**Background**

Campers and people with small gardens want to cook for a family on a flat hot plate, without a stand-up grill. They need a tabletop propane griddle with a hood. It travels in a car, stands on any firm table and runs from the small disposable cylinder sold in camping shops. It sells in the middle of the market, so cost matters, but it must last for years. We plan 150,000 a year.

**Goals**

- At least 1,700 cm² of flat cooking surface, with two separately controlled heat zones.
- Each zone gives 2.8 to 3.6 kW and turns down smoothly to half or less.
- It lights without mains or battery.
- The hood opens with no more than 25 N at its handle and stays open unaided.
- The cooking plate comes off for cleaning without tools, yet stays put while it is scraped.
- Grease collects in a removable vessel of at least 0.5 litres.
- The burners come out with ordinary hand tools.

**Constraints**

- Cylinder: 1 lb propane, 100 mm across, 200 mm long, 870 g full, CGA 600 neck (1 in-20 thread). It must deliver vapour, not liquid.
- Packed size, hood shut, without the cylinder and whatever comes off with it by hand: 660 wide, 570 deep, 360 mm high.
- Mass without the cylinder: at most 18 kg.
- The plate runs at up to 300 °C and bears 150 N of food and pressing anywhere on it.
- Outdoor use: the flames stay alight in a 4 m/s wind.
- The hood's handle can be held bare-handed, and the table isn't scorched.
- The gas system must pass certification for outdoor appliances.

# The design

**What the brief asks of the structure**

Three cases size the griddle: 150 N pressed on a 300 °C plate, the open hood acting as a lever on a light body, and a full cylinder hanging on the gas inlet. The mass and packed size decide most of the layout.

**Design decisions**

1. **A folded steel plate.** The plate is 3 mm S235, 559 x 365 mm, with walls 24 high in front and 60 behind. Its sheet area is about 0.28 m², so it weighs 0.28 x 0.003 x 7,850 = 6.6 kg. A 5 mm iron casting of that area weighs 10 kg and takes the griddle past 18 kg. If the flat sheet shares the load across its depth, 150 N at mid-span between the pins gives 150 x 531 / 4 = 19,900 N·mm over 365 x 3² / 6 = 548 mm³, or 36 MPa. A rib under the middle and a channel near the front add stiffness.

2. **A plate that locks with one push.** The plate stands on four pins, 27 mm above the case, so exhaust can leave under it. Screws would need a tool, and loose pins would let a scraper push the plate off. The front pins' 9 mm heads drop through keyholes. A 10 mm push rearward takes their necks into 6.9 mm slots, and the rear pins' steps drop 3 mm into round seats. To free the plate, lift its rear and pull forward. Each pin has 1.2 mm of side play for heat growth. Front and rear pins differ in size and span, so the plate seats one way round only.

3. **A hood hinged on the plate.** Hinged on the case, the hood would need posts outside the plate's walls, and would have to clear the plate's locking travel. Hinged on the plate, both move and lift off together, at about 11 kg. The hood weighs about 3.6 kg, centred some 200 mm in front of the hinge. The grip is 431 mm out, so it lifts with 3.6 x 9.81 x 200 / 431 = 16 N. At 95 degrees its weight lies behind the hinge and holds its rear edge against the plate's back wall. It needs no spring or latch. Bushes let the hinge nuts tighten without clamping the caps.

4. **Four even rows of flame.** One straight tube per zone would put the flames 236 mm apart under thin steel. Two H-shaped burners put four legs at an even 118 mm pitch. Each burner has 99 ports of 2 mm, or 311 mm². A 0.95 mm jet at 2.74 kPa passes 0.709 mm² x 54.6 m/s x 0.9 = 35 ml/s of propane, about 3.2 kW gross. That loads the ports at 3,200 / 311 = 10.3 W/mm². The burners are stainless 304 for the heat.

5. **Cool valves, sheltered flames.** A galvanised baffle separates the valves from the fire. The mixing tubes pass through it, with their air holes on the cool side, where the case is open below. Further air enters by 16 floor louvres. The channel under the plate closes the front gap to 1.8 mm above the baffle.

6. **Lighting and control in one bought valve.** Each valve has its own piezo igniter, so there is no battery. The knob is pushed 2.5 mm and turned: spark at 60 degrees, high at 90, low at 180. A tapering groove in the plug keeps gas flowing between high and low. The needle's tip stands 4.5 mm above a port.

7. **A leaning cylinder on a rigid tube.** The inlet is 103 mm above the table, so a 200 mm cylinder can't stand upright below it. A hose would let the cylinder lie flat and feed liquid. I use a bent 8 mm stainless tube that swivels at its union until the cylinder's foot rests on the table, neck uppermost. Hanging free, cylinder and regulator load the union with 1.04 x 9.81 x 142 = 1,450 N·mm. A 2 mm bracket brazed to the inlet takes this into the case, past the valves' seals. An O-ring seals the union at any angle, and a knurled nut holds it by hand. Left on, the supply would make the griddle about 770 mm wide; unscrewed, it packs separately.

8. **Grease goes out at the rear.** The cook scrapes away from himself to a 50 mm drain. A 10 mm spout drips into a cup hung from a slot in the case. A notch in the hood's rear edge keeps the open hood off the drain.

9. **A handle away from the hot hood.** The handle is 25 mm stainless tube with a silicone grip and glass-filled nylon collars. The collars stand 47 mm clear of the hood. PPS bezels keep the tube off the hood's steel, though two M6 screws still bridge them.

**Making 150,000 a year**

- Case, control panel, baffle, floor and small brackets: 0.8 to 2 mm sheet, stamped and folded. The case and panel are painted or powder coated; baffle and floor are galvanised.
- Runners under the case: flat bar, cut, pierced and painted.
- Plate: pierced and folded, corners welded, then oiled. Pins, strip, rib and spout are welded underneath.
- Hood top, caps and cup: pressed, which asks for generous radii and no undercuts. The hood is spot welded before its heat-resistant coat.
- Burners, rail, supply tube and handle: stock tube, pierced, bent or coped.
- Pins, studs and plugs: cold headed; the front pins' necks are then turned. Bushes and venturis: turned from tube.
- Gas fittings: turned from brass bar.
- Knobs, bezels and collars: injection moulded with draft; the knobs and their bezels have cored backs. Feet and grip: moulded rubber and silicone.
- Bought: valves, regulator, needles, seals, knob clips and fasteners.

**Order of assembly**

1. Rivet the hat channel to the floor, then floor and baffle to the case.
2. Braze the rail, clamp on the valves, screw them with the bezels to the panel, and screw the panel to the case.
3. Lower each welded burner, tilted, through the baffle onto its jet. Screw its two tabs to the back.
4. Fit needles, leads and knobs; test for leaks; screw the runners under the case; fit the feet.
5. Build the handle and screw it to the coated hood.
6. Hinge the hood to the finished plate, then seat and lock the plate.
7. Hang the cup. Join regulator, tube and cylinder.

**Check against the brief**

- Cooking surface: area met, about 1,930 cm² between the bends against 1,700; two zones. How flat it stays at 300 °C is to be tested.
- Heat: met by calculation, 3.2 kW a zone against 2.8 to 3.6. Turn-down: to be tested; I estimate 45 %.
- Lighting without mains or battery: met, by the piezo igniter in each valve.
- Hood: met, about 16 N of the 25 allowed; stays open at 95 degrees.
- Plate off without tools, held while scraped: met on the table, though the hood comes off with it and needs tools to part from it. Held when the griddle is lifted by the plate: missed. Only the front pins hold the plate down, so the griddle must be carried by its case. Lifted by the plate, the case could drop, so a hand-released catch must hold the rear too. It has to follow the plate's 10 mm of locking travel and its heat growth, bear the hanging case, and be within reach beside the exhaust.
- Grease: met, 0.65 litres to the brim, where 0.5 is asked.
- Burners out with hand tools: met, after removing the plate, cup, needle and two rear screws.
- Cylinder: met for fit and neck; vapour feed to be tested on a nearly full cylinder.
- Packed size: met, 595 x 510 x 321 mm over hinge screw, inlet, handle and cup, within 660 x 570 x 360.
- Mass: not shown yet. I estimate 16.5 kg of the 18 allowed, which leaves 1.5 kg for the catch and the sheets' tolerances; to be weighed with the catch.
- 150 N anywhere: to be tested. I estimate 160 MPa in the case's top flange with the hood open. DC01 can be counted on for a yield of only 140, so the case's 0.8 mm sheet is HC300LA, with an assured yield of 300: a margin of 300 / 160 = 1.9. The strain beside the pins must still be measured. With the rear feet under the case, this load at the plate's back edge would also bring the open griddle to the point of tipping, so they stand behind that edge.
- Wind: to be tested. The burners draw only about 55 % of their air at the jet, by estimate, and this isn't adjustable.
- Handle and table temperatures: to be tested, especially at the handle bezels and rear feet.
- Certification: to be tested.
- Years of use and car travel: not shown. Rust, burner scaling and shaking have to be tested.
- Cost: not costed; this must be done for 150,000 a year before release.

**Weak spots**

- With the hood open and all feet under the case, only about 10.4 N·m would hold the front feet down. The grip is then 648 mm above the table, so 10,400 / 648 = 16 N rearward would lift them. The rear feet therefore stand 100 mm further back, on two 25 x 5 mm steel runners screwed under the case. That takes (10,400 + 16.5 x 9.81 x 100) / 648 = 41 N, and the plate's back edge lies 22 mm in front of them. With 150 N on a rear corner of the plate, I estimate 180 N on one rear foot, 51 mm behind the case's support. Even beside a 7 mm rivet hole the runner sees at most 180 x 51 / (18 x 5² / 6) = 122 MPa, against 235.
- If the case is held, I estimate that the open hood yields from about 53 N at the grip. This and the tipping force stay open until the buyer says what push to expect there. Above 41 N the rear feet must stand further back; above 53 N the hood must also be stiffened.
- Repeated swivelling may loosen the union nut. Settling the cylinder turns it in the tightening sense, but this needs a trial; if the nut creeps, it must get a lock. A loose nut doesn't leak at once: the O-ring seals until the nut has backed off 7 - 1.5 = 5.5 mm, over five turns.

**Next**

1. Work out the catch for its loads.
2. Add it to the model that follows, which doesn't have it yet.
3. Try tipping, lifting by the plate and swivelling. The missing catch holds up release.

design.py (build123d, millimetres) builds the pieces and their assembly, and ends with product, the parts list, where each made piece names the folder of its shop programs. Its other words: bodies: what moves as one, the first standing still; joins: how the copies of a body hold; joints: a tree, each at 0 in the pose drawn; after: joints that move first; holds_by: the pair that keeps a setting, or hand, or load; lifts_off: kept on by its weight, or free to be pulled out; loose: taken away before the rest moves; flexible: thin and springy; stops: copies that meet at the end of a range; cables: drawn only; order: each copy with the way it comes from, and how far; show: about six seconds of the product at work; comes_out: pulls right out; prop: only held or worked on; carries: the load of its use; yearly: how many are made in a year; spec: the ratings, loads, sizes and flows of such a product; turn: leaves its place by turning. Part 1 of 2:

FILE: design.py
"""Tabletop propane griddle, 22 inch: two burners under a steel plate with a hinged hood."""
import math

from build123d import *


T, BEND_R = 0.8, 1  # sheet of the body and the hood's top, inside radius
BEND = T + BEND_R
RIVET_HOLE, M4_HOLE, M6_HOLE, M8_HOLE = 3.2, 4.5, 6.6, 9

# Body: its origin is the middle of the surround's lower front edge
WIDTH, DEPTH, HEIGHT, FLANGE = 550, 325, 113, 20
HALF = WIDTH / 2
PANEL_DEPTH, PANEL_TOP, PANEL_FOOT, PANEL_TAB = 36, 98.5, 0.5, 12
FOOT_H, FOOT_D, FOOT_X, FOOT_YS = 43, 25, 262, (65, 374)  # FOOT_H is from the table to the case; the rear feet stand behind the plate
RUNNER_T, RUNNER_SCREW_Y, RIVET_ROOM = 5, 170, 7
FOOT_L = FOOT_H - RUNNER_T  # the foot alone
STUD_WIRE, STUD_L, STUD_COLLAR_D, STUD_COLLAR_H, STUD_ROOT = 7.2, 17, 18, 2.5, 16  # M8 stud moulded into the foot
RELIEF_D, RELIEF_L = 6.4, 2.5  # lets the nut run down onto the sheets
BAFFLE_Y, FOLD_H = 42, 16
HAT_Y, HAT_W, HAT_H, HAT_L, HAT_RIVET_X = 180, 40, 40, 50, 31
PANEL_SCREWS = [(6, 29), (6, 85)]  # y, z
TOP_RIVETS = [(s * 265.5, 18) for s in (-1, 1)]
FLOOR_RIVETS = [(s * FOOT_X, y) for s in (-1, 1) for y in (120, 220, 302)] + [(0, DEPTH - 12)]
FOLD_RIVETS = [(x, 10) for x in (-236, 0, 236)]  # x, z
FEET = [(s * FOOT_X, y) for s in (-1, 1) for y in FOOT_YS]
RUNNER_SCREWS = [(s * FOOT_X, RUNNER_SCREW_Y) for s in (-1, 1)]

# Plate and its lock: the origin lies under the plate, above the body's
PLATE_W, PLATE_FRONT, PLATE_BACK, PLATE_T = 559, -13, 352, 3
LIP_H, BACK_H, DRAIN_W, DRAIN_H, DRAIN_Y = 24, 60, 50, 16, 343
SPOUT_H, SPOUT_T = 10, 1.5
PIN_XS, PIN_YS, PIN_DS, PIN_H = (265.5, 263.5), (65, 294), (12, 16), 27  # front, rear; the spans differ, so the plate seats one way round only
NECK_D, NECK_H, HEAD_D, HEAD_H, KEYHOLE_D, LOCK_TRAVEL = 4.5, 2.5, 9, 3, 10.5, 10  # the front pins' heads hold the plate down
CATCH_D, CATCH_H, TIP_D, TIP_H = 10.5, 3, 6, 4  # the rear pins' steps ride on their slots, and drop into seats when the plate is home
PIN_PLAY = 1.2  # each side: at 300 C the plate outgrows the body by 0.6 a side, and the pins stray by 0.5
STRIP_L, STRIP_Y, STRIP_W, STRIP_H, STRIP_T = 505, 18, 14, 26, 1
RIB_L, RIB_Y, RIB_H, RIB_T = 500, 185, 11, 1.5
PLATE_Z = FOOT_H + HEIGHT + PIN_H

# Hood: its origin is the middle of the hinge axis
PIVOT_Y, PIVOT_H = 340, 36
HOOD_HALF, HOOD_FRONT, HOOD_BACK, HOOD_FOOT, HOOD_HEEL, HOOD_R = 585 / 2, -367, 25, -31, -26.5, 27
CROWN = (39, 86, 102.5)  # heights at the front, the middle and the back
CAP_W, CAP_R, DIMPLE_D, DIMPLE_FLAT, DIMPLE_H = 11, 1.6, 23, 14, 4
CAP_T = 1
LAP = CAP_T + T  # from the caps' outline to the inside of the top
MEDALLION_Y, MEDALLION_DS, MEDALLION_H = -191, (183, 170, 157), 1.2  # a raised disc within a raised ring
OPEN = 95  # here the hood's rear edge meets the plate's back wall
REAR_EDGE = (PLATE_BACK - PIVOT_Y - (HOOD_BACK - CAP_T) * math.cos(math.radians(OPEN))) / math.sin(math.radians(OPEN)) + 0.1  # with room for the coats
STOP_W, STOP_T = 60, 2
DRAIN_NOTCH_W, DRAIN_NOTCH_H, DRAIN_NOTCH_R = 80, 25, 8  # keeps the open hood's rear edge off the drain
LEDGE_L, LEDGE_W, LEDGE_H, LEDGE_T = 578, 22, 26, 1.5
BUSH_D, BUSH_BORE, WASHER_T, END_PLAY = 9, 6.2, 1.6, 0.5  # the caps lie between the outer washers, so the play grows as the plate warms
BUSH_L, PIVOT_HOLE = HOOD_HALF - DIMPLE_H + END_PLAY - PLATE_W / 2, BUSH_D + 0.4

# Handle
HANDLE_SPAN, HANDLE_OUT, HANDLE_D, HANDLE_WALL, HANDLE_R = 260, 65, 25, 1.2, 35
GRIP_L, GRIP_D, GRIP_END, GRIP_ROWS, GRIP_FACETS = 132, 31, 19.5, 12, 7
COLLAR_D, COLLAR_L = 36, 22
ROSE_D, ROSE_H, ROSE_FLOOR = 33, 6, 2.5
PLUG_D, PLUG_H, PLUG_BOSS, PLUG_SUNK = HANDLE_D - 2 * HANDLE_WALL - 0.1, 9, 14, 3

# Controls: their origin is on the panel's face, z toward the cook
KNOB_X, KNOB_Z, KNOB_D, KNOB_BACK, KNOB_FACE, KNOB_WALL = 118, 47, 56, 5.5, 30.5, 2.5
BEZEL_D, BEZEL_H, BEZEL_FLOOR = 75, 8, 2
SPARK, HIGH, LOW = 60, 90, 180  # the knob's turn from off
STEM_D, STEM_FLAT, STEM_TIP, PUSH, VALVE_SCREW = 8, 2.5, 28, 2.5, 14
BOSS_D, BOSS_END, CLIP_T, CLIP_BARB, CLIP_DENT = 14, 16, 0.4, 0.3, 0.3
PIEZO_L, PIEZO_UP, PIEZO_BACK = 44, 14, 17
JET_D, NOZZLE_D, NOZZLE_TIP = 0.95, 8, -59  # 3.2 kW of propane at 2.74 kPa
METER_W, METER_DEPTH = 0.8, 1.1  # the plug's metering groove: low passes 45 % of high

# Gas rail and supply
RAIL_D, RAIL_WALL, RAIL_Y, RAIL_DROP, RAIL_PORT = 16, 1, -9, 24, 6
RAIL_START, RAIL_KINK, RAIL_END, RAIL_ANGLE, RAIL_R = -150, 168, 262, 40, 32
CLAMP_T, CLAMP_W, CLAMP_SCREW, CLAMP_GAP = 1.5, 14, 16.5, 0.5
SEAL_D, SEAL_T, SEAT_D, SEAT_H = 9.5, 2, 11, 1.6  # the seat leaves the squeezed seal room to spread
INLET_Z, INLET_FACE, INLET_THREAD, INLET_PITCH = 60, 288, 14, 1  # the union's origin is the inlet's face, and its thread M14 x 1
INLET_SHOULDER, INLET_SPIGOT, INLET_BORE, INLET_ROOM, ROOM_END = HALF - 2 * T - INLET_FACE, 8, 3.2, 8, 9
PROBE_D, PROBE_L, GROOVE_D, GROOVE_AT, GROOVE_W = 7.4, 13, 5.1, 7, 2  # seat of an O-ring 5 x 1.5
BRACKET_T, BRACKET_EYE, BRACKET_EAR, BRACKET_BORE = 2, 13, 6, RAIL_D + 0.1
NUT_D, NUT_FROM, NUT_TO, NUT_THREAD_L = 16.5, -8.5, 25, 11
RING_D, RING_AT, RING_W = 16, 7.5, 1  # the groove round the union nut, where its knurl begins
TAIL_D, SOCKET_L = 11, 34
SOCKET_D, SOCKET_SHOULDER, TUBE_SEAT, TUBE_HOLE, TAIL_HOLE = 12.7, 21, 25, 8.1, 11.2
SUPPLY_D, SUPPLY_WALL, SUPPLY_R, SUPPLY_X, SUPPLY_UP, LEAN = 8, 1, 20, 430, 66, 22
CYLINDER_UP, CYLINDER_BACK, CYLINDER_D = 59, 37, 97
SETTLE = 10.5  # the supply swivels on the probe until the cylinder's foot lies on the table

# Burners: their origin is the middle of the H
BURNER_D, BURNER_WALL, BURNER_Y, LEG_X, LEG_L, LEG_FLAT = 19, 0.8, 185, 59, 274, 16
PORT_D, PORT_PITCH, LEG_PORTS, CROSS_PORTS, FEED_D, AIR_D = 2, 5, 39, 21, 17, 14
COPE = 4  # from a coped end to the axis of the tube that it sits on
MOUTH_Y, AIR_Y, GATE_T, GATE_H, GATE_HOLE = 17, 31, 0.6, 8, NOZZLE_D + 3
THROAT_D, THROAT_FROM, THROAT_TO, VENTURI_L, VENTURI_WALL = 13, 8, 12, 44, 0.7  # with this throat the jet draws about 55 % of its air
VENTURI_D, VENTURI_Y = BURNER_D - 2 * BURNER_WALL - 0.1, AIR_Y + AIR_D / 2
LIFT_OUT, MOUTH_SLOT, TAB_NOTCH_W, TAB_NOTCH_D = 13.5, 6, 34, 15  # unscrewed, a burner's rear end swings up by this angle, and it draws off its jet
FLAT_W = math.pi * (BURNER_D - BURNER_WALL) / 2 + BURNER_WALL
TAB_W, TAB_T, TAB_SCREW = 24, 1, 22
SPARK_GAP, NEEDLE_UP, NEEDLE_SCREW, NEEDLE_TAIL, NEEDLE_TIP_Y = 4.5, 28, 12, 24, BURNER_Y - 17 * PORT_PITCH
LEG_XS = [s * KNOB_X + u * LEG_X for s in (-1, 1) for u in (-1, 1)]
NEEDLE_XS = (LEG_XS[0], LEG_XS[-1])

# Grease cup
CUP_L, CUP_W, CUP_H, CUP_R, CUP_FOOT_R, CUP_T, CUP_TOP = 160, 70, 62, 16, 6, 0.6, 110
HOOK_L, HOOK_DROP, SLOT_W, SLOT_Y = 66, 12, 4, DEPTH - 11

# Forms struck in the flat sheet, each with the plane that it rises from
LOUVRE = dict(form="louvre", l=60, w=16, h=6)
LONG_LOUVRE = dict(form="louvre", l=90, w=12, h=6)
SIDE_PANEL = dict(form="emboss", l=199, w=76, r=13, h=3.2)
TAPPED = dict(form="extrude", tap=4, h=1.1)
CUP_Y = DEPTH + LOUVRE["h"]  # the cup leans on the rear louvres
SURROUND_FORMS = (
    [(SIDE_PANEL, Plane((s * (HALF - T), 158, HEIGHT / 2), (0, 1, 0), (-s, 0, 0))) for s in (-1, 1)]
    + [(LOUVRE, Plane((x, DEPTH, 50), (1, 0, 0), (0, 1, 0))) for x in LEG_XS])
FLOOR_FORMS = (
    [(LOUVRE, Plane.XY.shift_origin((x, y, 0)).offset(2 * T)) for x in LEG_XS for y in (72, 250, 284)]
    + [(LONG_LOUVRE, Plane((s * x, 165, 2 * T), (0, s, 0), (0, 0, 1))) for s in (-1, 1) for x in (205, 230)])
PANEL_FORMS = [(TAPPED, Plane((2 * T - HALF, y, z), (0, 1, 0), (1, 0, 0))) for y, z in PANEL_SCREWS]
BAFFLE_FORMS = [(TAPPED, Plane((x, BAFFLE_Y, KNOB_Z + NEEDLE_UP + NEEDLE_SCREW), (1, 0, 0), (0, -1, 0))) for x in NEEDLE_XS]

ON_FLOOR = (Align.CENTER, Align.CENTER, Align.MIN)
ALONG_X, ALONG_Y = (0, 90, 0), (-90, 0, 0)


def bent(points, t=T, r=BEND_R):
    """Section of a sheet that is bent at the corners of its middle line."""
    with BuildSketch() as section:
        with BuildLine():
            FilletPolyline(*points, radius=r + t / 2)
        trace(line_width=t)
    return section.sketch


def turned(*points):
    """Body of revolution about z from its (radius, z) corners."""
    with BuildPart() as body:
        with BuildSketch(Plane.XZ):
            Polygon(*points, align=None)
        revolve()
    return body.part


def piped(points, d, wall, r=0):
    """Tube along the points, bent at radius r."""
    with BuildPart() as tube:
        with BuildLine() as path:
            FilletPolyline(*points, radius=r) if r else Line(*points)
        with BuildSketch(Plane(path.line @ 0, z_dir=path.line % 0)):
            Circle(d / 2)
            if wall:
                Circle(d / 2 - wall, mode=Mode.SUBTRACT)
        sweep()
    return tube.part


def pierce(plane, places, d, depth=2 * BEND):
    """Holes of the piece in work, reaching depth to both sides of the plane."""
    with Locations(plane), Locations(*places):
        Cylinder(d / 2, 2 * depth, mode=Mode.SUBTRACT)


def form_punch(form, l, w, h, r=0):
    with BuildPart() as punch:
        if form == "louvre":
            with Locations((0, 0, h / 2)):
                Wedge(l, h, w, h, w, l - h, w, rotation=(90, 0, 0))
        else:
            with BuildSketch():
                RectangleRounded(l + 2 * h, w + 2 * h, r + h)
            extrude(amount=h, taper=45)
    return punch.part


def strike(forms):
    """Louvres, embosses and tapped collars in the piece in work."""
    for form, plane in forms:
        if form is TAPPED:
            with Locations(plane):
                Cylinder((form["tap"] + T) / 2, form["h"], align=ON_FLOOR)
            pierce(plane, [(0, 0)], form["tap"])
        else:
            punch = form_punch(**form)
            add(plane * punch)
            add(plane.offset(-T) * punch, mode=Mode.SUBTRACT)


# ---- Body

def make_surround():
    x, y, end = HALF - T / 2, DEPTH - T / 2, BEND + T
    with BuildPart() as surround:
        with BuildSketch(Plane.XY.offset(end)):
            add(bent([(-x, 0), (-x, y), (x, y), (x, 0)]))
        extrude(amount=HEIGHT - 2 * end)
        channel = bent([(-FLANGE, T / 2), (-T / 2, T / 2), (-T / 2, HEIGHT - T / 2), (-FLANGE, HEIGHT - T / 2)])
        sides = [(Plane((HALF, DEPTH - end, 0), (1, 0, 0), (0, -1, 0)), DEPTH - end),
                 (Plane((-HALF, 0, 0), (-1, 0, 0), (0, 1, 0)), DEPTH - end),
                 (Plane((end - HALF, DEPTH, 0), (0, 1, 0), (1, 0, 0)), WIDTH - 2 * end)]
        for plane, length in sides:
            extrude(plane * channel.face(), amount=length, dir=plane.z_dir)
        with BuildSketch(Plane.XY, Plane.XY.offset(HEIGHT - T)):  # mitres
            for s in (-1, 1):
                with Locations((s * (HALF - end - FLANGE / 2), DEPTH - end - FLANGE / 2)):
                    Rectangle(FLANGE * math.sqrt(2) + 1, 1, rotation=s * 45)
        extrude(amount=T, mode=Mode.SUBTRACT)
        with BuildSketch(Plane.XY.offset(HEIGHT)):  # keyholes in front, slots with seats behind, notches that pass the burners' tabs, the cup's slot
            for x, y, d in zip(PIN_XS, PIN_YS, (NECK_D, TIP_D)):
                with Locations([(s * x, y - LOCK_TRAVEL / 2) for s in (-1, 1)]):
                    SlotOverall(LOCK_TRAVEL + d, d + 2 * PIN_PLAY, rotation=90)
            with Locations([(s * PIN_XS[0], PIN_YS[0] - LOCK_TRAVEL) for s in (-1, 1)]):
                Circle(KEYHOLE_D / 2)
            with Locations([(s * PIN_XS[1], PIN_YS[1]) for s in (-1, 1)]):
                Circle(CATCH_D / 2 + PIN_PLAY)
            with Locations([(x, DEPTH - FLANGE) for x in LEG_XS]):
                RectangleRounded(TAB_NOTCH_W, 2 * TAB_NOTCH_D, 2)
            with Locations((0, SLOT_Y)):
                SlotOverall(HOOK_L + 2 * SLOT_W, SLOT_W)
        extrude(amount=-T, mode=Mode.SUBTRACT)
        pierce(Plane.XY, FEET[::2], M8_HOLE)
        pierce(Plane.XY, RUNNER_SCREWS, M6_HOLE)
        pierce(Plane.XY, FLOOR_RIVETS, RIVET_HOLE)
        pierce(Plane.XY.offset(HEIGHT), TOP_RIVETS, RIVET_HOLE)
        pierce(Plane.YZ, PANEL_SCREWS, M4_HOLE, HALF)
        pierce(Plane.XZ.offset(-DEPTH), [(x, KNOB_Z + TAB_SCREW) for x in LEG_XS], M4_HOLE)
        strike(SURROUND_FORMS)
    return surround.part


def make_control_panel():
    x, y, low, high = HALF - 1.5 * T, T / 2 - PANEL_DEPTH, PANEL_FOOT + T / 2, PANEL_TOP - T / 2
    with BuildPart() as panel:
        with BuildSketch(Plane.YZ):
            add(bent([(y + PANEL_TAB, low), (y, low), (y, high), (0, high)]))
        extrude(amount=HALF - T - BEND, both=True)
        with BuildSketch(Plane.XY.offset(PANEL_FOOT + BEND)):
            add(bent([(-x, PANEL_TAB), (-x, y), (x, y), (x, PANEL_TAB)]))
        extrude(amount=PANEL_TOP - PANEL_FOOT - 2 * BEND)
        pierce(Plane.YZ.offset(x), PANEL_SCREWS, M4_HOLE)
        strike(PANEL_FORMS)
        face = Plane.XZ.offset(PANEL_DEPTH)
        pierce(face, [(s * KNOB_X, KNOB_Z) for s in (-1, 1)], STEM_D + 4)
        pierce(face, [(s * KNOB_X, KNOB_Z + u * VALVE_SCREW) for s in (-1, 1) for u in (-1, 1)], M4_HOLE)
        with BuildSketch(Plane.YZ):  # the inlet slides into this notch, which its bracket closes
            SlotCenterPoint((PANEL_TAB, INLET_Z), (RAIL_Y, INLET_Z), INLET_THREAD + 1.5)
        extrude(amount=HALF, mode=Mode.SUBTRACT)
    return panel.part


def make_baffle():
    top, y = HEIGHT - 1.5 * T, BAFFLE_Y + T / 2
    wall = Plane.XZ.offset(-BAFFLE_Y)
    with BuildPart() as baffle:
        with BuildSketch(Plane.YZ):
            add(bent([(T / 2, PANEL_TOP), (T / 2, top), (y, top), (y, BEND)]))
        extrude(amount=HALF - BEND, both=True)
        fillet(baffle.edges().filter_by(Axis.Y).filter_by_position(Axis.Z, 0, PANEL_TOP), 4)
        pierce(Plane.XY.offset(HEIGHT), TOP_RIVETS, RIVET_HOLE)
        pierce(wall, FOLD_RIVETS, RIVET_HOLE)
        pierce(wall, [(x, KNOB_Z + NEEDLE_UP) for x in NEEDLE_XS], 8)
        strike(BAFFLE_FORMS)
        with BuildSketch(wall):  # each mixing tube lies at the foot of a slot, in which it can tilt
            with Locations([(s * KNOB_X, KNOB_Z + 1 + MOUTH_SLOT / 2) for s in (-1, 1)]):
                SlotCenterToCenter(MOUTH_SLOT, BURNER_D + 2, rotation=90)
        extrude(amount=-T, mode=Mode.SUBTRACT)
    return baffle.part


def make_bottom_panel():
    y = BAFFLE_Y + 1.5 * T
    with BuildPart() as bottom:
        with BuildSketch(Plane.YZ):
            add(bent([(y, FOLD_H), (y, 1.5 * T), (DEPTH - 3, 1.5 * T)]))
        extrude(amount=HALF - BEND, both=True)
        pierce(Plane.XY, FEET[::2], M8_HOLE)
        pierce(Plane.XY, RUNNER_SCREWS, M6_HOLE)
        pierce(Plane.XY, FLOOR_RIVETS + [(s * HAT_RIVET_X, HAT_Y) for s in (-1, 1)], RIVET_HOLE)
        pierce(Plane.XZ.offset(-y), FOLD_RIVETS, RIVET_HOLE)
        strike(FLOOR_FORMS)
    return bottom.part


def make_hat_channel():
    half = [(HAT_W / 2, HAT_H), (HAT_W / 2, T / 2), (HAT_RIVET_X + 7, T / 2)]
    with BuildPart() as hat:
        with BuildSketch(Plane.XZ):
            add(bent([(-x, z) for x, z in half[::-1]] + half))
        extrude(amount=HAT_L / 2, both=True)
        pierce(Plane.XY, [(s * HAT_RIVET_X, 0) for s in (-1, 1)], RIVET_HOLE)
    return hat.part


STUD = [(0, -STUD_ROOT), (STUD_WIRE / 2, -STUD_ROOT), (STUD_WIRE / 2, -STUD_COLLAR_H), (STUD_COLLAR_D / 2, -STUD_COLLAR_H), (STUD_COLLAR_D / 2, 0)]


def make_foot_stud():  # its root is knurled, and its collar flush with the foot's top, so that the nut clamps steel on steel
    return turned(*STUD, (RELIEF_D / 2, 0), (RELIEF_D / 2, RELIEF_L), (4, RELIEF_L), (4, STUD_L), (0, STUD_L))


STUD_PLACE = Pos(0, 0, FOOT_L)


def make_foot():
    with BuildPart() as foot:
        Cone(FOOT_D / 2 - 1, FOOT_D / 2, FOOT_L, align=ON_FLOOR)
        fillet(foot.edges().sort_by(Axis.Z)[0], 3)
        Cone(6.5, 5.5, FOOT_L - STUD_ROOT - 5, align=ON_FLOOR, mode=Mode.SUBTRACT)  # cored
        add(STUD_PLACE * make_foot_stud(), mode=Mode.SUBTRACT)
    return foot.part


def make_runner():  # flat bar under the case, which carries a rear foot behind it; its top is at z = 0
    with BuildPart() as runner:
        with BuildSketch():
            with Locations((0, sum(FOOT_YS) / 2)):
                SlotCenterToCenter(FOOT_YS[1] - FOOT_YS[0], FOOT_D, rotation=90)
        extrude(amount=-RUNNER_T)
        pierce(Plane.XY, [(0, y) for y in FOOT_YS], M8_HOLE, RUNNER_T + 1)
        pierce(Plane.XY, [(0, RUNNER_SCREW_Y)], M6_HOLE, RUNNER_T + 1)
        pierce(Plane.XY, [(0, y) for x, y in FLOOR_RIVETS if x == FOOT_X], RIVET_ROOM, RUNNER_T + 1)  # for the heads of the floor's rivets
    return runner.part


# ---- Burners

def row(count):
    return [(i - (count - 1) / 2) * PORT_PITCH for i in range(count)]


def squashed(d, w, h, start, length):
    """Where a round of d runs out into a flat of w x h."""
    splits = [quarter + k for quarter in range(0, 360, 90) for k in (-3, 3)]
    with BuildPart() as taper:
        with BuildSketch(Plane.XZ.offset(start)):
            with BuildLine():
                for a, b in zip(splits, splits[1:] + [357]):
                    CenterArc((0, 0), d / 2, a, b - a)
            make_face()
        for part in (0.2, 0.6, 1):
            with BuildSketch(Plane.XZ.offset(start + part * length)):
                RectangleRounded(d + part * (w - d), d + part * (h - d), d / 2 + part * (h / 8 - d / 2))
        loft(ruled=True)
    return taper.part

def make_burner_leg():
    taper, bore = 1.2 * BURNER_D, BURNER_D - 2 * BURNER_WALL
    straight = LEG_L / 2 - LEG_FLAT - taper
    with BuildPart() as leg:
        add(squashed(BURNER_D, FLAT_W, 2 * BURNER_WALL, straight, taper))
        add(squashed(bore, FLAT_W - 2 * BURNER_WALL, 0.4, straight, taper - 0.5), mode=Mode.SUBTRACT)
        with BuildSketch(Plane.XZ.offset(straight + taper)):
            RectangleRounded(FLAT_W, 2 * BURNER_WALL, BURNER_WALL / 4)
        extrude(amount=LEG_FLAT)
        mirror(about=Plane.XZ)
        add(piped([(0, -straight, 0), (0, straight, 0)], BURNER_D, BURNER_WALL))
        pierce(Plane.XY.offset(BURNER_D / 2), [(0, y) for y in row(LEG_PORTS)], PORT_D)
        pierce(Plane.YZ.offset(BURNER_D / 2), [(0, 0)], FEED_D, BURNER_D / 2)
    return leg.part


def make_cross_tube():
    with BuildPart() as tube:
        add(piped([(COPE - LEG_X, 0, 0), (LEG_X - COPE, 0, 0)], BURNER_D, BURNER_WALL))
        pierce(Plane.XZ, [(-LEG_X, 0), (LEG_X, 0)], BURNER_D, BURNER_D)
        pierce(Plane.XY.offset(BURNER_D / 2), [(x, 0) for x in row(CROSS_PORTS)], PORT_D)
        pierce(Plane.XZ.offset(BURNER_D / 2), [(0, 0)], FEED_D, BURNER_D / 2)
    return tube.part


def make_mixing_tube():
    with BuildPart() as tube:
        add(piped([(0, MOUTH_Y - BURNER_Y, 0), (0, -COPE, 0)], BURNER_D, BURNER_WALL))
        pierce(Plane.YZ, [(0, 0)], BURNER_D, BURNER_D)
        pierce(Plane.YZ, [(AIR_Y - BURNER_Y, 0)], AIR_D, BURNER_D)
    return tube.part


VENTURI = [(THROAT_D / 2, THROAT_FROM), (VENTURI_D / 2 - VENTURI_WALL, 0), (VENTURI_D / 2, 0), (VENTURI_D / 2, VENTURI_L),
           (VENTURI_D / 2 - VENTURI_WALL, VENTURI_L), (THROAT_D / 2, THROAT_TO)]


def make_venturi():
    return turned(*VENTURI)


def gate_form(inset):
    with BuildPart() as form:
        with Locations((0, 0, inset)):
            Cylinder(BURNER_D / 2 + GATE_T - inset, GATE_H + 10, align=ON_FLOOR)
        fillet(form.edges().sort_by(Axis.Z)[0], 3 * GATE_T - inset)
    return form.part


def make_air_gate():
    with BuildPart() as gate:
        add(gate_form(0))
        add(gate_form(GATE_T), mode=Mode.SUBTRACT)
        split(bisect_by=Plane.XY.offset(GATE_H), keep=Keep.BOTTOM)
        pierce(Plane.XY, [(0, 0)], GATE_HOLE)
    return gate.part

def make_burner_tab():
    y, z = -TAB_T / 2, BURNER_WALL + TAB_T / 2
    with BuildPart() as tab:
        with BuildSketch(Plane.YZ):
            add(bent([(BURNER_Y + LEG_L / 2 - LEG_FLAT + 1 - (DEPTH - T), z), (y, z), (y, TAB_SCREW + 8)], TAB_T))
        extrude(amount=TAB_W / 2, both=True)
        pierce(Plane.XZ, [(0, TAB_SCREW)], M4_HOLE)
    return tab.part


def make_needle():  # bought; its tip stands over a port
    reach, drop = NEEDLE_TIP_Y - BAFFLE_Y - T, NEEDLE_UP - BURNER_D / 2 - SPARK_GAP
    with BuildPart() as needle:
        with BuildSketch(Plane.XZ):
            SlotCenterPoint((0, NEEDLE_SCREW / 2), (0, 0), 11)
        extrude(amount=-1)
        pierce(Plane.XZ, [(0, NEEDLE_SCREW)], M4_HOLE)
        add(piped([(0, -18, 0), (0, 32, 0)], 7, 0))
        add(piped([(0, -NEEDLE_TAIL, 0), (0, reach, 0), (0, reach, -drop)], 2, 0, 3))
    return needle.part


# ---- Controls

RAIL_AT = (0, -RAIL_DROP, -RAIL_Y - PANEL_DEPTH)  # the rail's axis, seen from a valve
PLUG_END, BARREL_D = RAIL_AT[2] - 6, 12


def stem_section(grown=0):
    with BuildSketch() as section:
        Circle(STEM_D / 2 + grown)
        split(bisect_by=Plane.XZ.offset(STEM_FLAT + grown), keep=Keep.BOTTOM)
    return section.sketch


def saddle_seal(d, t):
    with BuildPart() as seal:
        Cylinder(RAIL_D / 2 + t, 2 * d, rotation=ALONG_X)
        Cylinder(RAIL_D / 2, 2 * d, rotation=ALONG_X, mode=Mode.SUBTRACT)
        with BuildSketch(Plane.ZX):
            Circle(d / 2)
            Circle(RAIL_PORT / 2 - 0.1, mode=Mode.SUBTRACT)
        extrude(amount=RAIL_D, mode=Mode.INTERSECT)
    return seal.part


def make_saddle_seal():
    return saddle_seal(SEAL_D, SEAL_T)


def make_valve():  # a bought unit: its spring, stop pin and hammer are inside
    over_rail = Plane(RAIL_AT, (0, 0, 1), (0, 1, 0))
    with BuildPart() as valve:
        add(turned((0, -T), (10, -T), (10, -14), (9, -14), (9, -41), (NOZZLE_D / 2, -44), (NOZZLE_D / 2, NOZZLE_TIP), (0, NOZZLE_TIP)))
        with BuildSketch(Plane.XY.offset(-T)):  # flange
            SlotCenterToCenter(2 * VALVE_SCREW, 10, rotation=90)
        extrude(amount=-4)
        with Locations((0, PIEZO_UP, -PIEZO_BACK)):  # piezo igniter
            Box(PIEZO_L, 12, 14)
        with BuildSketch(over_rail):  # saddle
            Rectangle(2 * CLAMP_SCREW + 8, CLAMP_W)
        extrude(amount=RAIL_D / 2 + 4)
        with Locations(over_rail):
            Cylinder(CLAMP_W / 2 - 0.5, RAIL_DROP, align=ON_FLOOR)
        pierce(Plane.YZ, [RAIL_AT[1:]], RAIL_D, RAIL_D)
        add(Pos(RAIL_AT) * saddle_seal(SEAT_D, SEAT_H), mode=Mode.SUBTRACT)
        with Locations(over_rail.offset(RAIL_D / 2 - 2)):  # spigot
            Cylinder(RAIL_PORT / 2 - 0.1, 6, align=ON_FLOOR)
        pierce(over_rail, [(0, 0)], 4, RAIL_DROP)
        pierce(over_rail, [(-CLAMP_SCREW, 0), (CLAMP_SCREW, 0)], 4, 10)
        pierce(Plane.XY, [(0, -VALVE_SCREW), (0, VALVE_SCREW)], 4, 6)
        r, seat = BARREL_D / 2 + 0.02, PLUG_END - PUSH
        add(turned((0, 0), (STEM_D / 2 + 0.05, 0), (STEM_D / 2 + 0.05, -14), (r, -14), (r, seat), (2, seat), (2, NOZZLE_TIP + 1.5),
                   (JET_D / 2, NOZZLE_TIP + 1), (JET_D / 2, NOZZLE_TIP), (0, NOZZLE_TIP)), mode=Mode.SUBTRACT)
    return valve.part


def make_valve_plug():  # the bore meets the inlet at high; from there a groove tapers away to low, so the gas never breaks off
    with BuildPart() as plug:
        add(turned((0, 4), (STEM_D / 2, 4), (STEM_D / 2, -14), (BARREL_D / 2, -14), (BARREL_D / 2, PLUG_END), (2.5, PLUG_END), (2.5, -21), (0, -21)))
        with BuildSketch(Plane.XY.offset(4)):
            add(stem_section())
        extrude(amount=STEM_TIP - 4)
        with BuildSketch(Plane.YZ):  # the bore is oblong, so that gas flows at the spark while the knob is still pushed
            with Locations((0, RAIL_AT[2] + PUSH / 2)):
                SlotCenterToCenter(PUSH, 4, rotation=90)
        extrude(amount=-BARREL_D, mode=Mode.SUBTRACT)
        with BuildSketch(Plane.XY.offset(RAIL_AT[2] + PUSH / 2)):  # the groove lies over the inlet whether the knob is pushed or not
            Rectangle(BARREL_D, BARREL_D, align=(Align.MAX, Align.MIN))
            with Locations((METER_DEPTH, 0)):
                Circle(BARREL_D / 2, mode=Mode.SUBTRACT)
        extrude(amount=METER_W / 2, both=True, mode=Mode.SUBTRACT)
    return plug.part


def make_valve_clamp():
    side, ear = RAIL_D / 2 + 0.2 + CLAMP_T / 2, -CLAMP_GAP - CLAMP_T / 2
    half = [(side, -(RAIL_D + CLAMP_T) / 2), (side, ear), (CLAMP_SCREW + 6, ear)]
    with BuildPart() as clamp:
        with BuildSketch(Plane.YZ):
            add(bent([(-y, z) for y, z in half[::-1]] + half, CLAMP_T, CLAMP_T))
        extrude(amount=CLAMP_W / 2, both=True)
        pierce(Plane.XY, [(0, -CLAMP_SCREW), (0, CLAMP_SCREW)], M4_HOLE)
    return clamp.part


def make_knob():
    r, field = KNOB_D / 2, KNOB_FACE - 1.5
    under = field - 2
    with BuildPart() as knob:
        add(turned((0, KNOB_BACK), (r, KNOB_BACK), (r - 0.6, KNOB_FACE - 2.5), (r - 2.5, KNOB_FACE), (r - 6.5, KNOB_FACE), (r - 8, field), (0, field)))
        with BuildSketch(Plane.XY.offset(KNOB_BACK)):  # the rim's texture is straight ribs, which draw from the mould
            with PolarLocations(r - 0.4, 60):
                Rectangle(2, 1.7)
        extrude(amount=17, taper=1.5)
        with BuildSketch(Plane.XY.offset(field)):  # hatching
            with Locations(Rot(0, 0, -35)), GridLocations(4.5, 0, 9, 1):
                Rectangle(1.6, KNOB_D)
            Circle(r - 7, mode=Mode.INTERSECT)
        extrude(amount=1.1)
        with BuildSketch(Plane.XY.offset(field)):  # name bar
            Rectangle(KNOB_D, 11)
            Circle(r - 6, mode=Mode.INTERSECT)
        extrude(amount=2)
        with BuildSketch(Plane.XY.offset(field + 2)):  # its sunk strip
            Rectangle(2 * r - 16, 5.5)
        extrude(amount=-0.6, mode=Mode.SUBTRACT)
        with BuildSketch(Plane.XY.offset(KNOB_BACK)):  # the upper block runs on down the rim
            with Locations((0, r)):
                Rectangle(14, 8)
            Circle(r + 1, mode=Mode.INTERSECT)
        extrude(amount=KNOB_FACE - KNOB_BACK + 0.3, taper=1)
        with BuildSketch(Plane.XY.offset(KNOB_FACE - 3)):  # pointer blocks
            with GridLocations(0, r + 12, 1, 2):
                RectangleRounded(15, r - 6, 2)
            Circle(r - 0.65, mode=Mode.INTERSECT)
        extrude(amount=6.5, taper=4)
        with BuildSketch(Plane.YZ):
            for s in (-1, 1):
                Polygon((s * (r - 9), KNOB_FACE + 3.6), (s * r, KNOB_FACE + 0.5), (s * r, KNOB_FACE + 4), align=None)
        extrude(amount=10, both=True, mode=Mode.SUBTRACT)
        with BuildSketch(Plane.XY.offset(KNOB_FACE + 3.5)):  # the upper block's mark is a plain arrowhead
            Polygon((-4.5, 10.5), (4.5, 10.5), (0, r - 9.5), align=None)
        extrude(amount=0.8, taper=10)
        add(turned((0, KNOB_BACK), (r - KNOB_WALL, KNOB_BACK), (r - KNOB_WALL - 0.6, under - 1), (r - KNOB_WALL - 1.6, under), (BOSS_D / 2 + 1, under),
                   (BOSS_D / 2 + 0.2, under - 0.8), (BOSS_D / 2, BOSS_END), (0, BOSS_END)), mode=Mode.SUBTRACT)  # cored back, with a boss
        for length, depth in ((12, 2.5), (8, 4.5)):
            with BuildSketch(Plane.XY.offset(under)):
                with GridLocations(0, 22.4 + length, 1, 2):
                    Rectangle(9, length)
            extrude(amount=depth, taper=3, mode=Mode.SUBTRACT)
        with BuildSketch(Plane.XY.offset(STEM_TIP)):  # D seat of the clip
            add(stem_section(CLIP_T))
        extrude(amount=BOSS_END - STEM_TIP, taper=-0.5, mode=Mode.SUBTRACT)
    return knob.part


def make_knob_clip():  # a slit D sleeve: its barbs bite the knob, and its dented flat is sprung by the stem
    with BuildPart() as clip:
        with BuildSketch(Plane.XY.offset(BOSS_END)):
            add(stem_section(CLIP_T))
            add(stem_section(), mode=Mode.SUBTRACT)
            Rectangle(1, STEM_D, align=(Align.CENTER, Align.MIN), mode=Mode.SUBTRACT)
            with Locations((0, -STEM_FLAT)):
                Ellipse(2.4, CLIP_DENT)
            with Locations((0, -STEM_FLAT - CLIP_T)):
                Ellipse(2.4, CLIP_DENT, mode=Mode.SUBTRACT)
        extrude(amount=STEM_TIP - BOSS_END)
        with Locations((0, 0, STEM_TIP - 3)), PolarLocations(STEM_D / 2 + CLIP_T, 2):
            Box(2 * CLIP_BARB, 1.5, 1)
    return clip.part


def make_knob_bezel():
    r, well = BEZEL_D / 2, KNOB_D / 2 + 1.5
    slope = [(well + 2, BEZEL_H), (r - 0.1, 2)]
    with BuildPart() as ticks:  # off, spark, and a row that narrows from high to low
        with BuildSketch():
            for turn, width in [(0, 3), (SPARK, 1.2), *((HIGH + i * (LOW - HIGH) / 6, 3 - 0.3 * i) for i in range(7))]:
                with PolarLocations(r - 3, 1, 90 + turn):
                    Rectangle(4, width)
        extrude(amount=BEZEL_H)
        add(turned((0, 0), (r, 0), *((x, z - 0.7) for x, z in slope[::-1]), (0, BEZEL_H)), mode=Mode.SUBTRACT)
    with BuildPart() as bezel:
        add(turned((0, 0), (well + 1.7, 0), (well + 2.2, 4), (r - 2.4, 1), (r - 2.3, 0), (r, 0), *slope[::-1], (well + 0.3, BEZEL_H),
                   (well, BEZEL_FLOOR), (0, BEZEL_FLOOR)))
        add(ticks.part, mode=Mode.SUBTRACT)
        pierce(Plane.XY, [(0, 0)], 16)
        pierce(Plane.XY, [(0, -VALVE_SCREW), (0, VALVE_SCREW)], M4_HOLE)
    return bezel.part


# ---- Gas rail and supply

RAIL_Z = KNOB_Z - RAIL_DROP
RAIL_PATH = [(RAIL_START, 0, 0), (RAIL_KINK, 0, 0), (RAIL_KINK + (INLET_Z - RAIL_Z) / math.tan(math.radians(RAIL_ANGLE)), 0, INLET_Z - RAIL_Z), (RAIL_END, 0, INLET_Z - RAIL_Z)]
SUPPLY_PATH = [(INLET_FACE + TUBE_SEAT - SUPPLY_X, 0, 0), (0, 0, 0), (0, 0, SUPPLY_UP)]
SPIGOT_D = RAIL_D - 2 * RAIL_WALL - 0.1


def make_gas_rail():
    with BuildPart() as rail:
        add(piped(RAIL_PATH, RAIL_D, RAIL_WALL, RAIL_R))
        pierce(Plane.XY.offset(RAIL_D / 2), [(-KNOB_X, 0), (KNOB_X, 0)], RAIL_PORT)
    return rail.part


RAIL_PLUG = [(0, -3), (RAIL_D / 2 - 1, -3), (RAIL_D / 2, -2), (RAIL_D / 2, 0), (SPIGOT_D / 2, 0), (SPIGOT_D / 2, 5.5), (SPIGOT_D / 2 - 0.5, 6), (0, 6)]


def make_rail_plug():
    return turned(*RAIL_PLUG)


INLET_SEAT = RAIL_END - INLET_FACE
INLET_BACK = INLET_SEAT - INLET_SPIGOT
INLET_OUTSIDE = [(PROBE_D / 2 - 0.5, PROBE_L), (PROBE_D / 2, PROBE_L - 1), (PROBE_D / 2, 0), (INLET_THREAD / 2 - 0.8, 0), (INLET_THREAD / 2, -0.8),
                 (INLET_THREAD / 2, INLET_SHOULDER), (RAIL_D / 2, INLET_SHOULDER), (RAIL_D / 2, INLET_SEAT),
                 (SPIGOT_D / 2, INLET_SEAT), (SPIGOT_D / 2, INLET_BACK + 0.5), (SPIGOT_D / 2 - 0.5, INLET_BACK)]
SOCKET_OUTSIDE = [(TAIL_D / 2 - 0.3, SOCKET_L), (TAIL_D / 2, SOCKET_L - 0.3), (TAIL_D / 2, SOCKET_SHOULDER), (SOCKET_D / 2, SOCKET_SHOULDER), (SOCKET_D / 2, 0)]
SOCKET_BORE = [(PROBE_D / 2 + 0.5, 0), (PROBE_D / 2 + 0.05, 1.5), (PROBE_D / 2 + 0.05, PROBE_L + 2), (SUPPLY_D / 2 - SUPPLY_WALL, PROBE_L + 2)]
NUT_OUTSIDE = [(NUT_D / 2 - 0.3, NUT_FROM), (NUT_D / 2, NUT_FROM + 0.3), (NUT_D / 2, NUT_TO - 0.5), (NUT_D / 2 - 0.5, NUT_TO)]


def groove(d, z, width):
    """A groove down to d in the round piece in work."""
    add(turned((d / 2, z), (d, z), (d, z + width), (d / 2, z + width)), mode=Mode.SUBTRACT)


def make_inlet():
    with BuildPart() as inlet:
        add(turned(*INLET_OUTSIDE, (INLET_ROOM / 2, INLET_BACK), (INLET_ROOM / 2, -ROOM_END), (INLET_BORE / 2, -ROOM_END), (INLET_BORE / 2, PROBE_L)))
        groove(GROOVE_D, GROOVE_AT, GROOVE_W)
    return inlet.part


BRACKET_HOLES = [(y - RAIL_Y, z - INLET_Z) for y, z in PANEL_SCREWS]


def make_inlet_bracket():  # brazed on the inlet and tapped for the panel's two screws: it takes the supply's loads off the valves' seals
    with BuildPart() as bracket:
        with BuildSketch():
            Circle(BRACKET_EYE)
            with Locations(BRACKET_HOLES):
                Circle(BRACKET_EAR)
            make_hull()
        extrude(amount=BRACKET_T)
        pierce(Plane.XY, BRACKET_HOLES, 4)
        pierce(Plane.XY, [(0, 0)], BRACKET_BORE)
    return bracket.part


def make_socket():
    return turned(*SOCKET_OUTSIDE, *SOCKET_BORE, (SOCKET_BORE[-1][0], TUBE_SEAT), (TUBE_HOLE / 2, TUBE_SEAT), (TUBE_HOLE / 2, SOCKET_L))


def make_union_nut():
    major, minor, run = INLET_THREAD / 2, (INLET_THREAD - INLET_PITCH) / 2, NUT_FROM + NUT_THREAD_L
    with BuildPart() as nut:
        add(turned(*NUT_OUTSIDE, (TAIL_HOLE / 2, NUT_TO), (TAIL_HOLE / 2, SOCKET_SHOULDER), (minor, SOCKET_SHOULDER), (minor, run), (major, run), (major, NUT_FROM)))
        groove(RING_D, RING_AT, RING_W)
    return nut.part


def make_supply_tube():
    return piped(SUPPLY_PATH, SUPPLY_D, SUPPLY_WALL, SUPPLY_R)


def make_o_ring():
    with BuildPart() as ring:
        Torus(3.25, 0.75)
    return ring.part


def make_regulator():  # a bought unit
    inlet = Plane((0, CYLINDER_BACK, CYLINDER_UP), (1, 0, 0), (0, 1, 0))
    with BuildPart() as regulator:
        with Locations((0, 11.5, 0)):  # diaphragm case and bonnet
            add(turned((0, 76), (22, 76), (23, 77), (27, 77), (28, 78), (28, 81), (26.5, 82), (26.5, 83.5), (24, 84), (23.5, 86), (12, 94), (11, 95), (11, 100), (10, 101), (0, 101)))
        add(turned((0, 60), (7.5, 60), (7.5, 66), (9.5, 66), (9.5, 70), (10, 70), (10, 78), (0, 78)))
        with BuildSketch(Plane.XY.offset(55.5)):  # outlet sleeve, crimped to a hexagon
            RegularPolygon(5.7, 6)
        extrude(amount=5)
        with Locations(Rot(0, 0, 20)), GridLocations(23, 0, 2, 1), Locations((0, 0, 63)):  # screws of the outlet flange
            add(turned((0, 0), (3, 0), (3, 3), (3.6, 3), (3.6, 15), (0, 15)))
            Box(1, 7, 2, mode=Mode.SUBTRACT)
        with BuildSketch(inlet.offset(-9)):  # inlet neck
            SlotCenterPoint((0, -7), (0, 0), 13)
            with Locations((0, -14)):
                Rectangle(13, 10)
        extrude(amount=8)
        with BuildSketch(inlet.offset(-3)):
            Circle(13)
            with Locations((0, -10.5)):
                Rectangle(20, 21)
        extrude(amount=2.5)
        add(inlet * turned((0, -2), (15, -2), (15, 12), (12.7, 12), (12.7, 0), (3, 0), (3, 18), (0, 18)))  # CGA 600 socket, 1 in-20
        pierce(Plane.XY, [(0, 0)], SUPPLY_D, SUPPLY_UP)
        pierce(Plane.XY.offset(70), [(0, 0)], 5, 12)  # the gas's way
        pierce(Plane.XY.offset(70), [(0, CYLINDER_BACK - 5)], 5, 13.5)
        pierce(inlet.offset(8), [(0, 0)], 4.4, 13)
        with Locations((0, 11.5, 82)):
            Cylinder(22, 4, mode=Mode.SUBTRACT)
    return regulator.part


def make_cylinder():
    r = CYLINDER_D / 2
    with BuildPart() as cylinder:
        with BuildSketch(Plane.XZ):  # CGA 600 neck, 1 in-20
            with BuildLine():
                Polyline((0, 18), (3, 18), (3, 0), (12.7, 0), (12.7, 13), (17, 14), (17, 16))
                RadiusArc((17, 16), (r - 7, 26), -70)
                RadiusArc((r - 7, 26), (r, 41), -22)
                Line((r, 41), (r, 164))
                RadiusArc((r, 164), (r - 18, 188), -25)
                Polyline((r - 18, 188), (r - 18, 194), (0, 194), (0, 18))
            make_face()
        revolve()
        with Locations(Pos(-24, 2, 17) * Rot(0, -18, 0)):  # relief valve
            add(turned((0, -2), (2, -2), (2, -5), (4.5, -5), (4.5, -1), (6, -1), (8, 4), (0, 4)))
    return cylinder.part


# ---- Plate

def make_plate():
    t, half, zone = PLATE_T, PLATE_W / 2, 2 * PLATE_T
    front, back, x = PLATE_FRONT + t / 2, PLATE_BACK - t / 2, half - t / 2
    with BuildPart() as plate:
        with BuildSketch(Plane.YZ):
            add(bent([(front, LIP_H), (front, t / 2), (back, t / 2), (back, BACK_H)], t, t))
        extrude(amount=half - zone, both=True)
        with BuildSketch(Plane.XZ.offset(-PLATE_FRONT - zone)):
            add(bent([(-x, zone + t), (-x, t / 2), (x, t / 2), (x, zone + t)], t, t))
        extrude(amount=PLATE_FRONT - PLATE_BACK + 2 * zone)
        for y, h in ((front, LIP_H), (back, BACK_H)):  # the welds that close the corners' seams and reliefs aren't drawn
            with Locations((0, y, zone)):
                Box(PLATE_W - 2 * t - 0.4, t, h - zone, align=ON_FLOOR)
        with BuildSketch(Plane.YZ.offset(half - t), Plane.YZ.offset(-half)):
            a, b = PLATE_FRONT + t, PLATE_BACK - t
            with BuildLine():
                Polyline((a, LIP_H), (a, zone), (b, zone), (b, BACK_H))
                TangentArc((b, BACK_H), (a, LIP_H), tangent=(-1, 0))
            make_face()
        extrude(amount=t, dir=(1, 0, 0))
        pierce(Plane.YZ, [(PIVOT_Y, PIVOT_H)], BUSH_BORE, half)
        with BuildSketch(Plane.XZ.offset(-PLATE_BACK)):  # drain
            RectangleRounded(DRAIN_W, 2 * DRAIN_H, 8)
        extrude(amount=PLATE_BACK - DRAIN_Y, mode=Mode.SUBTRACT)
    return plate.part


def make_drain_spout():  # it hangs round the drain, so that grease drips into the cup and can't creep under the plate
    x, y = (DRAIN_W + SPOUT_T) / 2, DRAIN_Y - SPOUT_T / 2
    with BuildPart() as spout:
        with BuildSketch():
            add(bent([(-x, PLATE_BACK), (-x, y), (x, y), (x, PLATE_BACK)], SPOUT_T, SPOUT_T))
        extrude(amount=-SPOUT_H)
    return spout.part


def pin_profile(d, tip_d, tip, *between):
    """A pin of d with a chamfered tip; its shoulder is at z = 0."""
    return [(0, -tip), (tip_d / 2 - 1, -tip), (tip_d / 2, 1 - tip), *between, (d / 2, 0), (d / 2, PIN_H), (0, PIN_H)]


REAR_PIN = pin_profile(PIN_DS[1], TIP_D, CATCH_H + TIP_H, (TIP_D / 2, -CATCH_H), (CATCH_D / 2, -CATCH_H), (CATCH_D / 2, 0))

def make_front_pin():
    return turned(*pin_profile(PIN_DS[0], HEAD_D, NECK_H + HEAD_H, (HEAD_D / 2, -NECK_H), (NECK_D / 2, -NECK_H), (NECK_D / 2, 0)))


def make_rear_pin():
    return turned(*REAR_PIN)


def make_wind_strip():
    a, b, z = STRIP_T / 2, STRIP_W - STRIP_T / 2, -STRIP_T / 2
    with BuildPart() as strip:
        with BuildSketch(Plane.YZ):
            add(bent([(a, -STRIP_H), (a, z), (b, z), (b, -STRIP_H)], STRIP_T))
        extrude(amount=STRIP_L / 2, both=True)
        fillet(strip.edges().filter_by(Axis.Y).group_by(Axis.Z)[0], 5)
        pierce(Plane.XY, [(s * (STRIP_L / 2 - 30), STRIP_W / 2) for s in (-1, 1)], 4)  # for the welding jig
    return strip.part


def make_plate_rib():
    top, low = -RIB_T / 2, RIB_T / 2 - RIB_H
    half = [(3.5, low), (11, top), (23, top)]
    with BuildPart() as rib:
        with BuildSketch(Plane.YZ):
            add(bent([(-y, z) for y, z in half[::-1]] + half, RIB_T, RIB_T))
        extrude(amount=RIB_L / 2, both=True)
        pierce(Plane.XY, [(s * (RIB_L / 2 - 30), 18.5) for s in (-1, 1)], 3)  # for the welding jig
    return rib.part


# ---- Hood

def hood_outline(inset):
    """The hood seen from its end, running on below its rim."""
    low = HOOD_FOOT - 20
    with BuildSketch() as outline:
        with BuildLine():
            ThreePointArc(*zip((HOOD_FRONT, (HOOD_FRONT + HOOD_BACK) / 2, HOOD_BACK), CROWN))
            Polyline((HOOD_BACK, CROWN[2]), (HOOD_BACK, low), (HOOD_FRONT, low), (HOOD_FRONT, CROWN[0]))
        make_face()
        fillet(outline.vertices().sort_by(Axis.Y)[-2:], HOOD_R)
        if inset:
            offset(amount=-inset)
    return outline.sketch


def hood_form(inset, half):
    """All that lies under one face of the hood's top."""
    crown = hood_outline(inset).edges().filter_by(GeomType.CIRCLE).sort_by(SortBy.RADIUS)[-1]
    centre = crown.arc_center
    tilt = math.degrees(math.asin((centre.X - MEDALLION_Y) / crown.radius))
    seat = Plane(Pos(0, centre.X, centre.Y) * Rot(tilt, 0, 0) * Pos(0, 0, crown.radius))
    with BuildPart() as form:
        for d, way in zip(MEDALLION_DS, (-1, 1, -1)):  # walls at 45 degrees, round on the crown
            for z in (-5, MEDALLION_H + 0.5):
                with BuildSketch(seat.offset(z)):
                    r = d / 2 + way * (z + (inset - CAP_T) * math.tan(math.pi / 8))
                    Ellipse(r, r + way * d * d / 8 / crown.radius)
            loft(mode=Mode.ADD if way < 0 else Mode.SUBTRACT)
        for level, mode in ((inset - MEDALLION_H, Mode.INTERSECT), (inset, Mode.ADD)):
            with BuildSketch(Plane.YZ):
                add(hood_outline(level))
            extrude(amount=half, both=True, mode=mode)
    return form.part


TOP_HALF = HOOD_HALF - CAP_T - CAP_R

def make_hood_top():
    with BuildPart() as top:
        add(hood_form(CAP_T, TOP_HALF))
        add(hood_form(LAP, HOOD_HALF), mode=Mode.SUBTRACT)
        split(bisect_by=Plane.XY.offset(HOOD_FOOT))
        with Locations((0, HOOD_BACK, REAR_EDGE)):
            Box(2 * HOOD_HALF, 10, 100, align=(Align.CENTER, Align.CENTER, Align.MAX), mode=Mode.SUBTRACT)
        with BuildSketch(Plane.XZ.offset(-HOOD_BACK)):
            with Locations((0, REAR_EDGE)):
                RectangleRounded(DRAIN_NOTCH_W, 2 * DRAIN_NOTCH_H, DRAIN_NOTCH_R)
        extrude(amount=2 * LAP, mode=Mode.SUBTRACT)
        pierce(Plane.XZ.offset(-HOOD_FRONT), [(s * HANDLE_SPAN / 2, 0) for s in (-1, 1)], M6_HOLE)
    return top.part


def cap_form(inset, depth):
    """All that lies within one face of the right cap; its outside is at x = 0."""
    with BuildPart() as form:
        with BuildSketch(Plane.YZ.offset(-inset)):
            add(hood_outline(inset))
        extrude(amount=inset - depth)
        fillet(form.faces().sort_by(Axis.X)[-1].edges(), CAP_R + CAP_T - inset)
        wider = inset * math.tan(math.atan2(2 * DIMPLE_H, DIMPLE_D - DIMPLE_FLAT) / 2)
        with Locations(Plane.YZ.offset(-inset - DIMPLE_H)):
            Cone(DIMPLE_FLAT / 2 + wider, DIMPLE_D / 2 + wider, DIMPLE_H, align=ON_FLOOR, mode=Mode.SUBTRACT)
    return form.part


def make_right_cap():
    with BuildPart() as cap:
        add(cap_form(0, CAP_W))
        add(cap_form(CAP_T, CAP_W + 1), mode=Mode.SUBTRACT)
        with BuildSketch(Plane.YZ) as trim:
            a, b = HOOD_FRONT - 1, HOOD_BACK + 4
            Polygon((a, HOOD_FOOT), (b, HOOD_HEEL), (b, 2 * CROWN[2]), (a, 2 * CROWN[2]), align=None)
            fillet(trim.vertices().sort_by(Axis.Y)[1], 26)
        extrude(amount=CAP_W, both=True, mode=Mode.INTERSECT)
        pierce(Plane.YZ, [(0, 0)], PIVOT_HOLE, CAP_W)
    return cap.part


def make_left_cap():
    return mirror(make_right_cap(), Plane.YZ)


def make_hood_ledge():  # the inner lip: it rests on the plate's front wall and backs the handle
    y, z = HOOD_FRONT + LAP + LEDGE_T / 2, LIP_H - PIVOT_H + LEDGE_T / 2
    with BuildPart() as ledge:
        with BuildSketch(Plane.YZ):
            add(bent([(y, z + LEDGE_H), (y, z), (y + LEDGE_W, z)], LEDGE_T, LEDGE_T))
        extrude(amount=LEDGE_L / 2, both=True)
        with BuildSketch(Plane.XY.offset(z)):  # notches for the plate's side walls
            with Locations([(s * LEDGE_L / 2, y + LEDGE_W) for s in (-1, 1)]):
                RectangleRounded(32, 24, 4)
        extrude(amount=LEDGE_T, both=True, mode=Mode.SUBTRACT)
        pierce(Plane.XZ.offset(-y), [(s * HANDLE_SPAN / 2, 0) for s in (-1, 1)], M6_HOLE)
    return ledge.part


def make_stop_plate():  # backs the hood's rear edge where it meets the plate
    with BuildPart() as stop:
        with BuildSketch():
            RectangleRounded(STOP_W, STOP_W, 3)
        extrude(amount=STOP_T)
    return stop.part


def make_hinge_bush():  # it goes in from outside, on its screw
    return piped([(0, 0, 0), (0, 0, BUSH_L)], BUSH_D, (BUSH_D - BUSH_BORE) / 2)


# ---- Handle: its origin is on the hood's front face

HANDLE_PATH = [(s * HANDLE_SPAN / 2, y, 0) for s, y in ((-1, -ROSE_FLOOR), (-1, -HANDLE_OUT), (1, -HANDLE_OUT), (1, -ROSE_FLOOR))]


def make_handle_tube():
    return piped(HANDLE_PATH, HANDLE_D, HANDLE_WALL, HANDLE_R)


PLUG = [(PLUG_BOSS / 2, 0), (PLUG_BOSS / 2, PLUG_SUNK), (PLUG_D / 2, PLUG_SUNK), (PLUG_D / 2, PLUG_H)]


def make_handle_plug():  # tapped M6; the boss bears on the bezel, and the weld lies round it
    return turned((3, 0), *PLUG, (3, PLUG_H))


def make_handle_bezel():
    r, well = ROSE_D / 2, HANDLE_D / 2 + 0.2
    return turned((M6_HOLE / 2, 0), (r, 0), (r - 0.2, ROSE_H - 2), (r - 2, ROSE_H), (well + 0.2, ROSE_H), (well, ROSE_FLOOR), (M6_HOLE / 2 + 0.1, ROSE_FLOOR))


GRIP_BORE = HANDLE_D - 0.5  # floated onto the tube with air, before its collars
COLLAR_LIP = 28  # wide enough for a bare collar to pass the tube's bend


def make_grip():
    step, across = GRIP_L / GRIP_FACETS / 2, math.pi * GRIP_D / GRIP_ROWS
    with BuildPart() as facet:
        with BuildSketch(Plane.XY.offset(GRIP_D / 2 + 0.3)):
            Polygon((-step, -across / 2), (step, -across / 2), (0, across / 2), align=None)
            offset(amount=-0.4)
        extrude(amount=-1.5, taper=25)
    with BuildPart() as grip:
        Cylinder(GRIP_D / 2, GRIP_L + 2 * GRIP_END, rotation=ALONG_X)
        Cylinder(GRIP_BORE / 2, GRIP_L + 2 * GRIP_END, rotation=ALONG_X, mode=Mode.SUBTRACT)
        with Locations([Rot((j + 0.5) * 360 / GRIP_ROWS, 0, 0) * Pos(i * step, 0, 0) * Rot(0, 0, 180 * (i + j))
                        for j in range(GRIP_ROWS) for i in range(1 - GRIP_FACETS, GRIP_FACETS)]):
            add(facet.part, mode=Mode.SUBTRACT)
    return grip.part


COLLAR_BORE = [(GRIP_D / 2 + 0.4, 0), (GRIP_D / 2 - 0.1, 2), (GRIP_D / 2 - 0.3, GRIP_END), (COLLAR_LIP / 2 + 0.2, GRIP_END), (COLLAR_LIP / 2, COLLAR_L)]
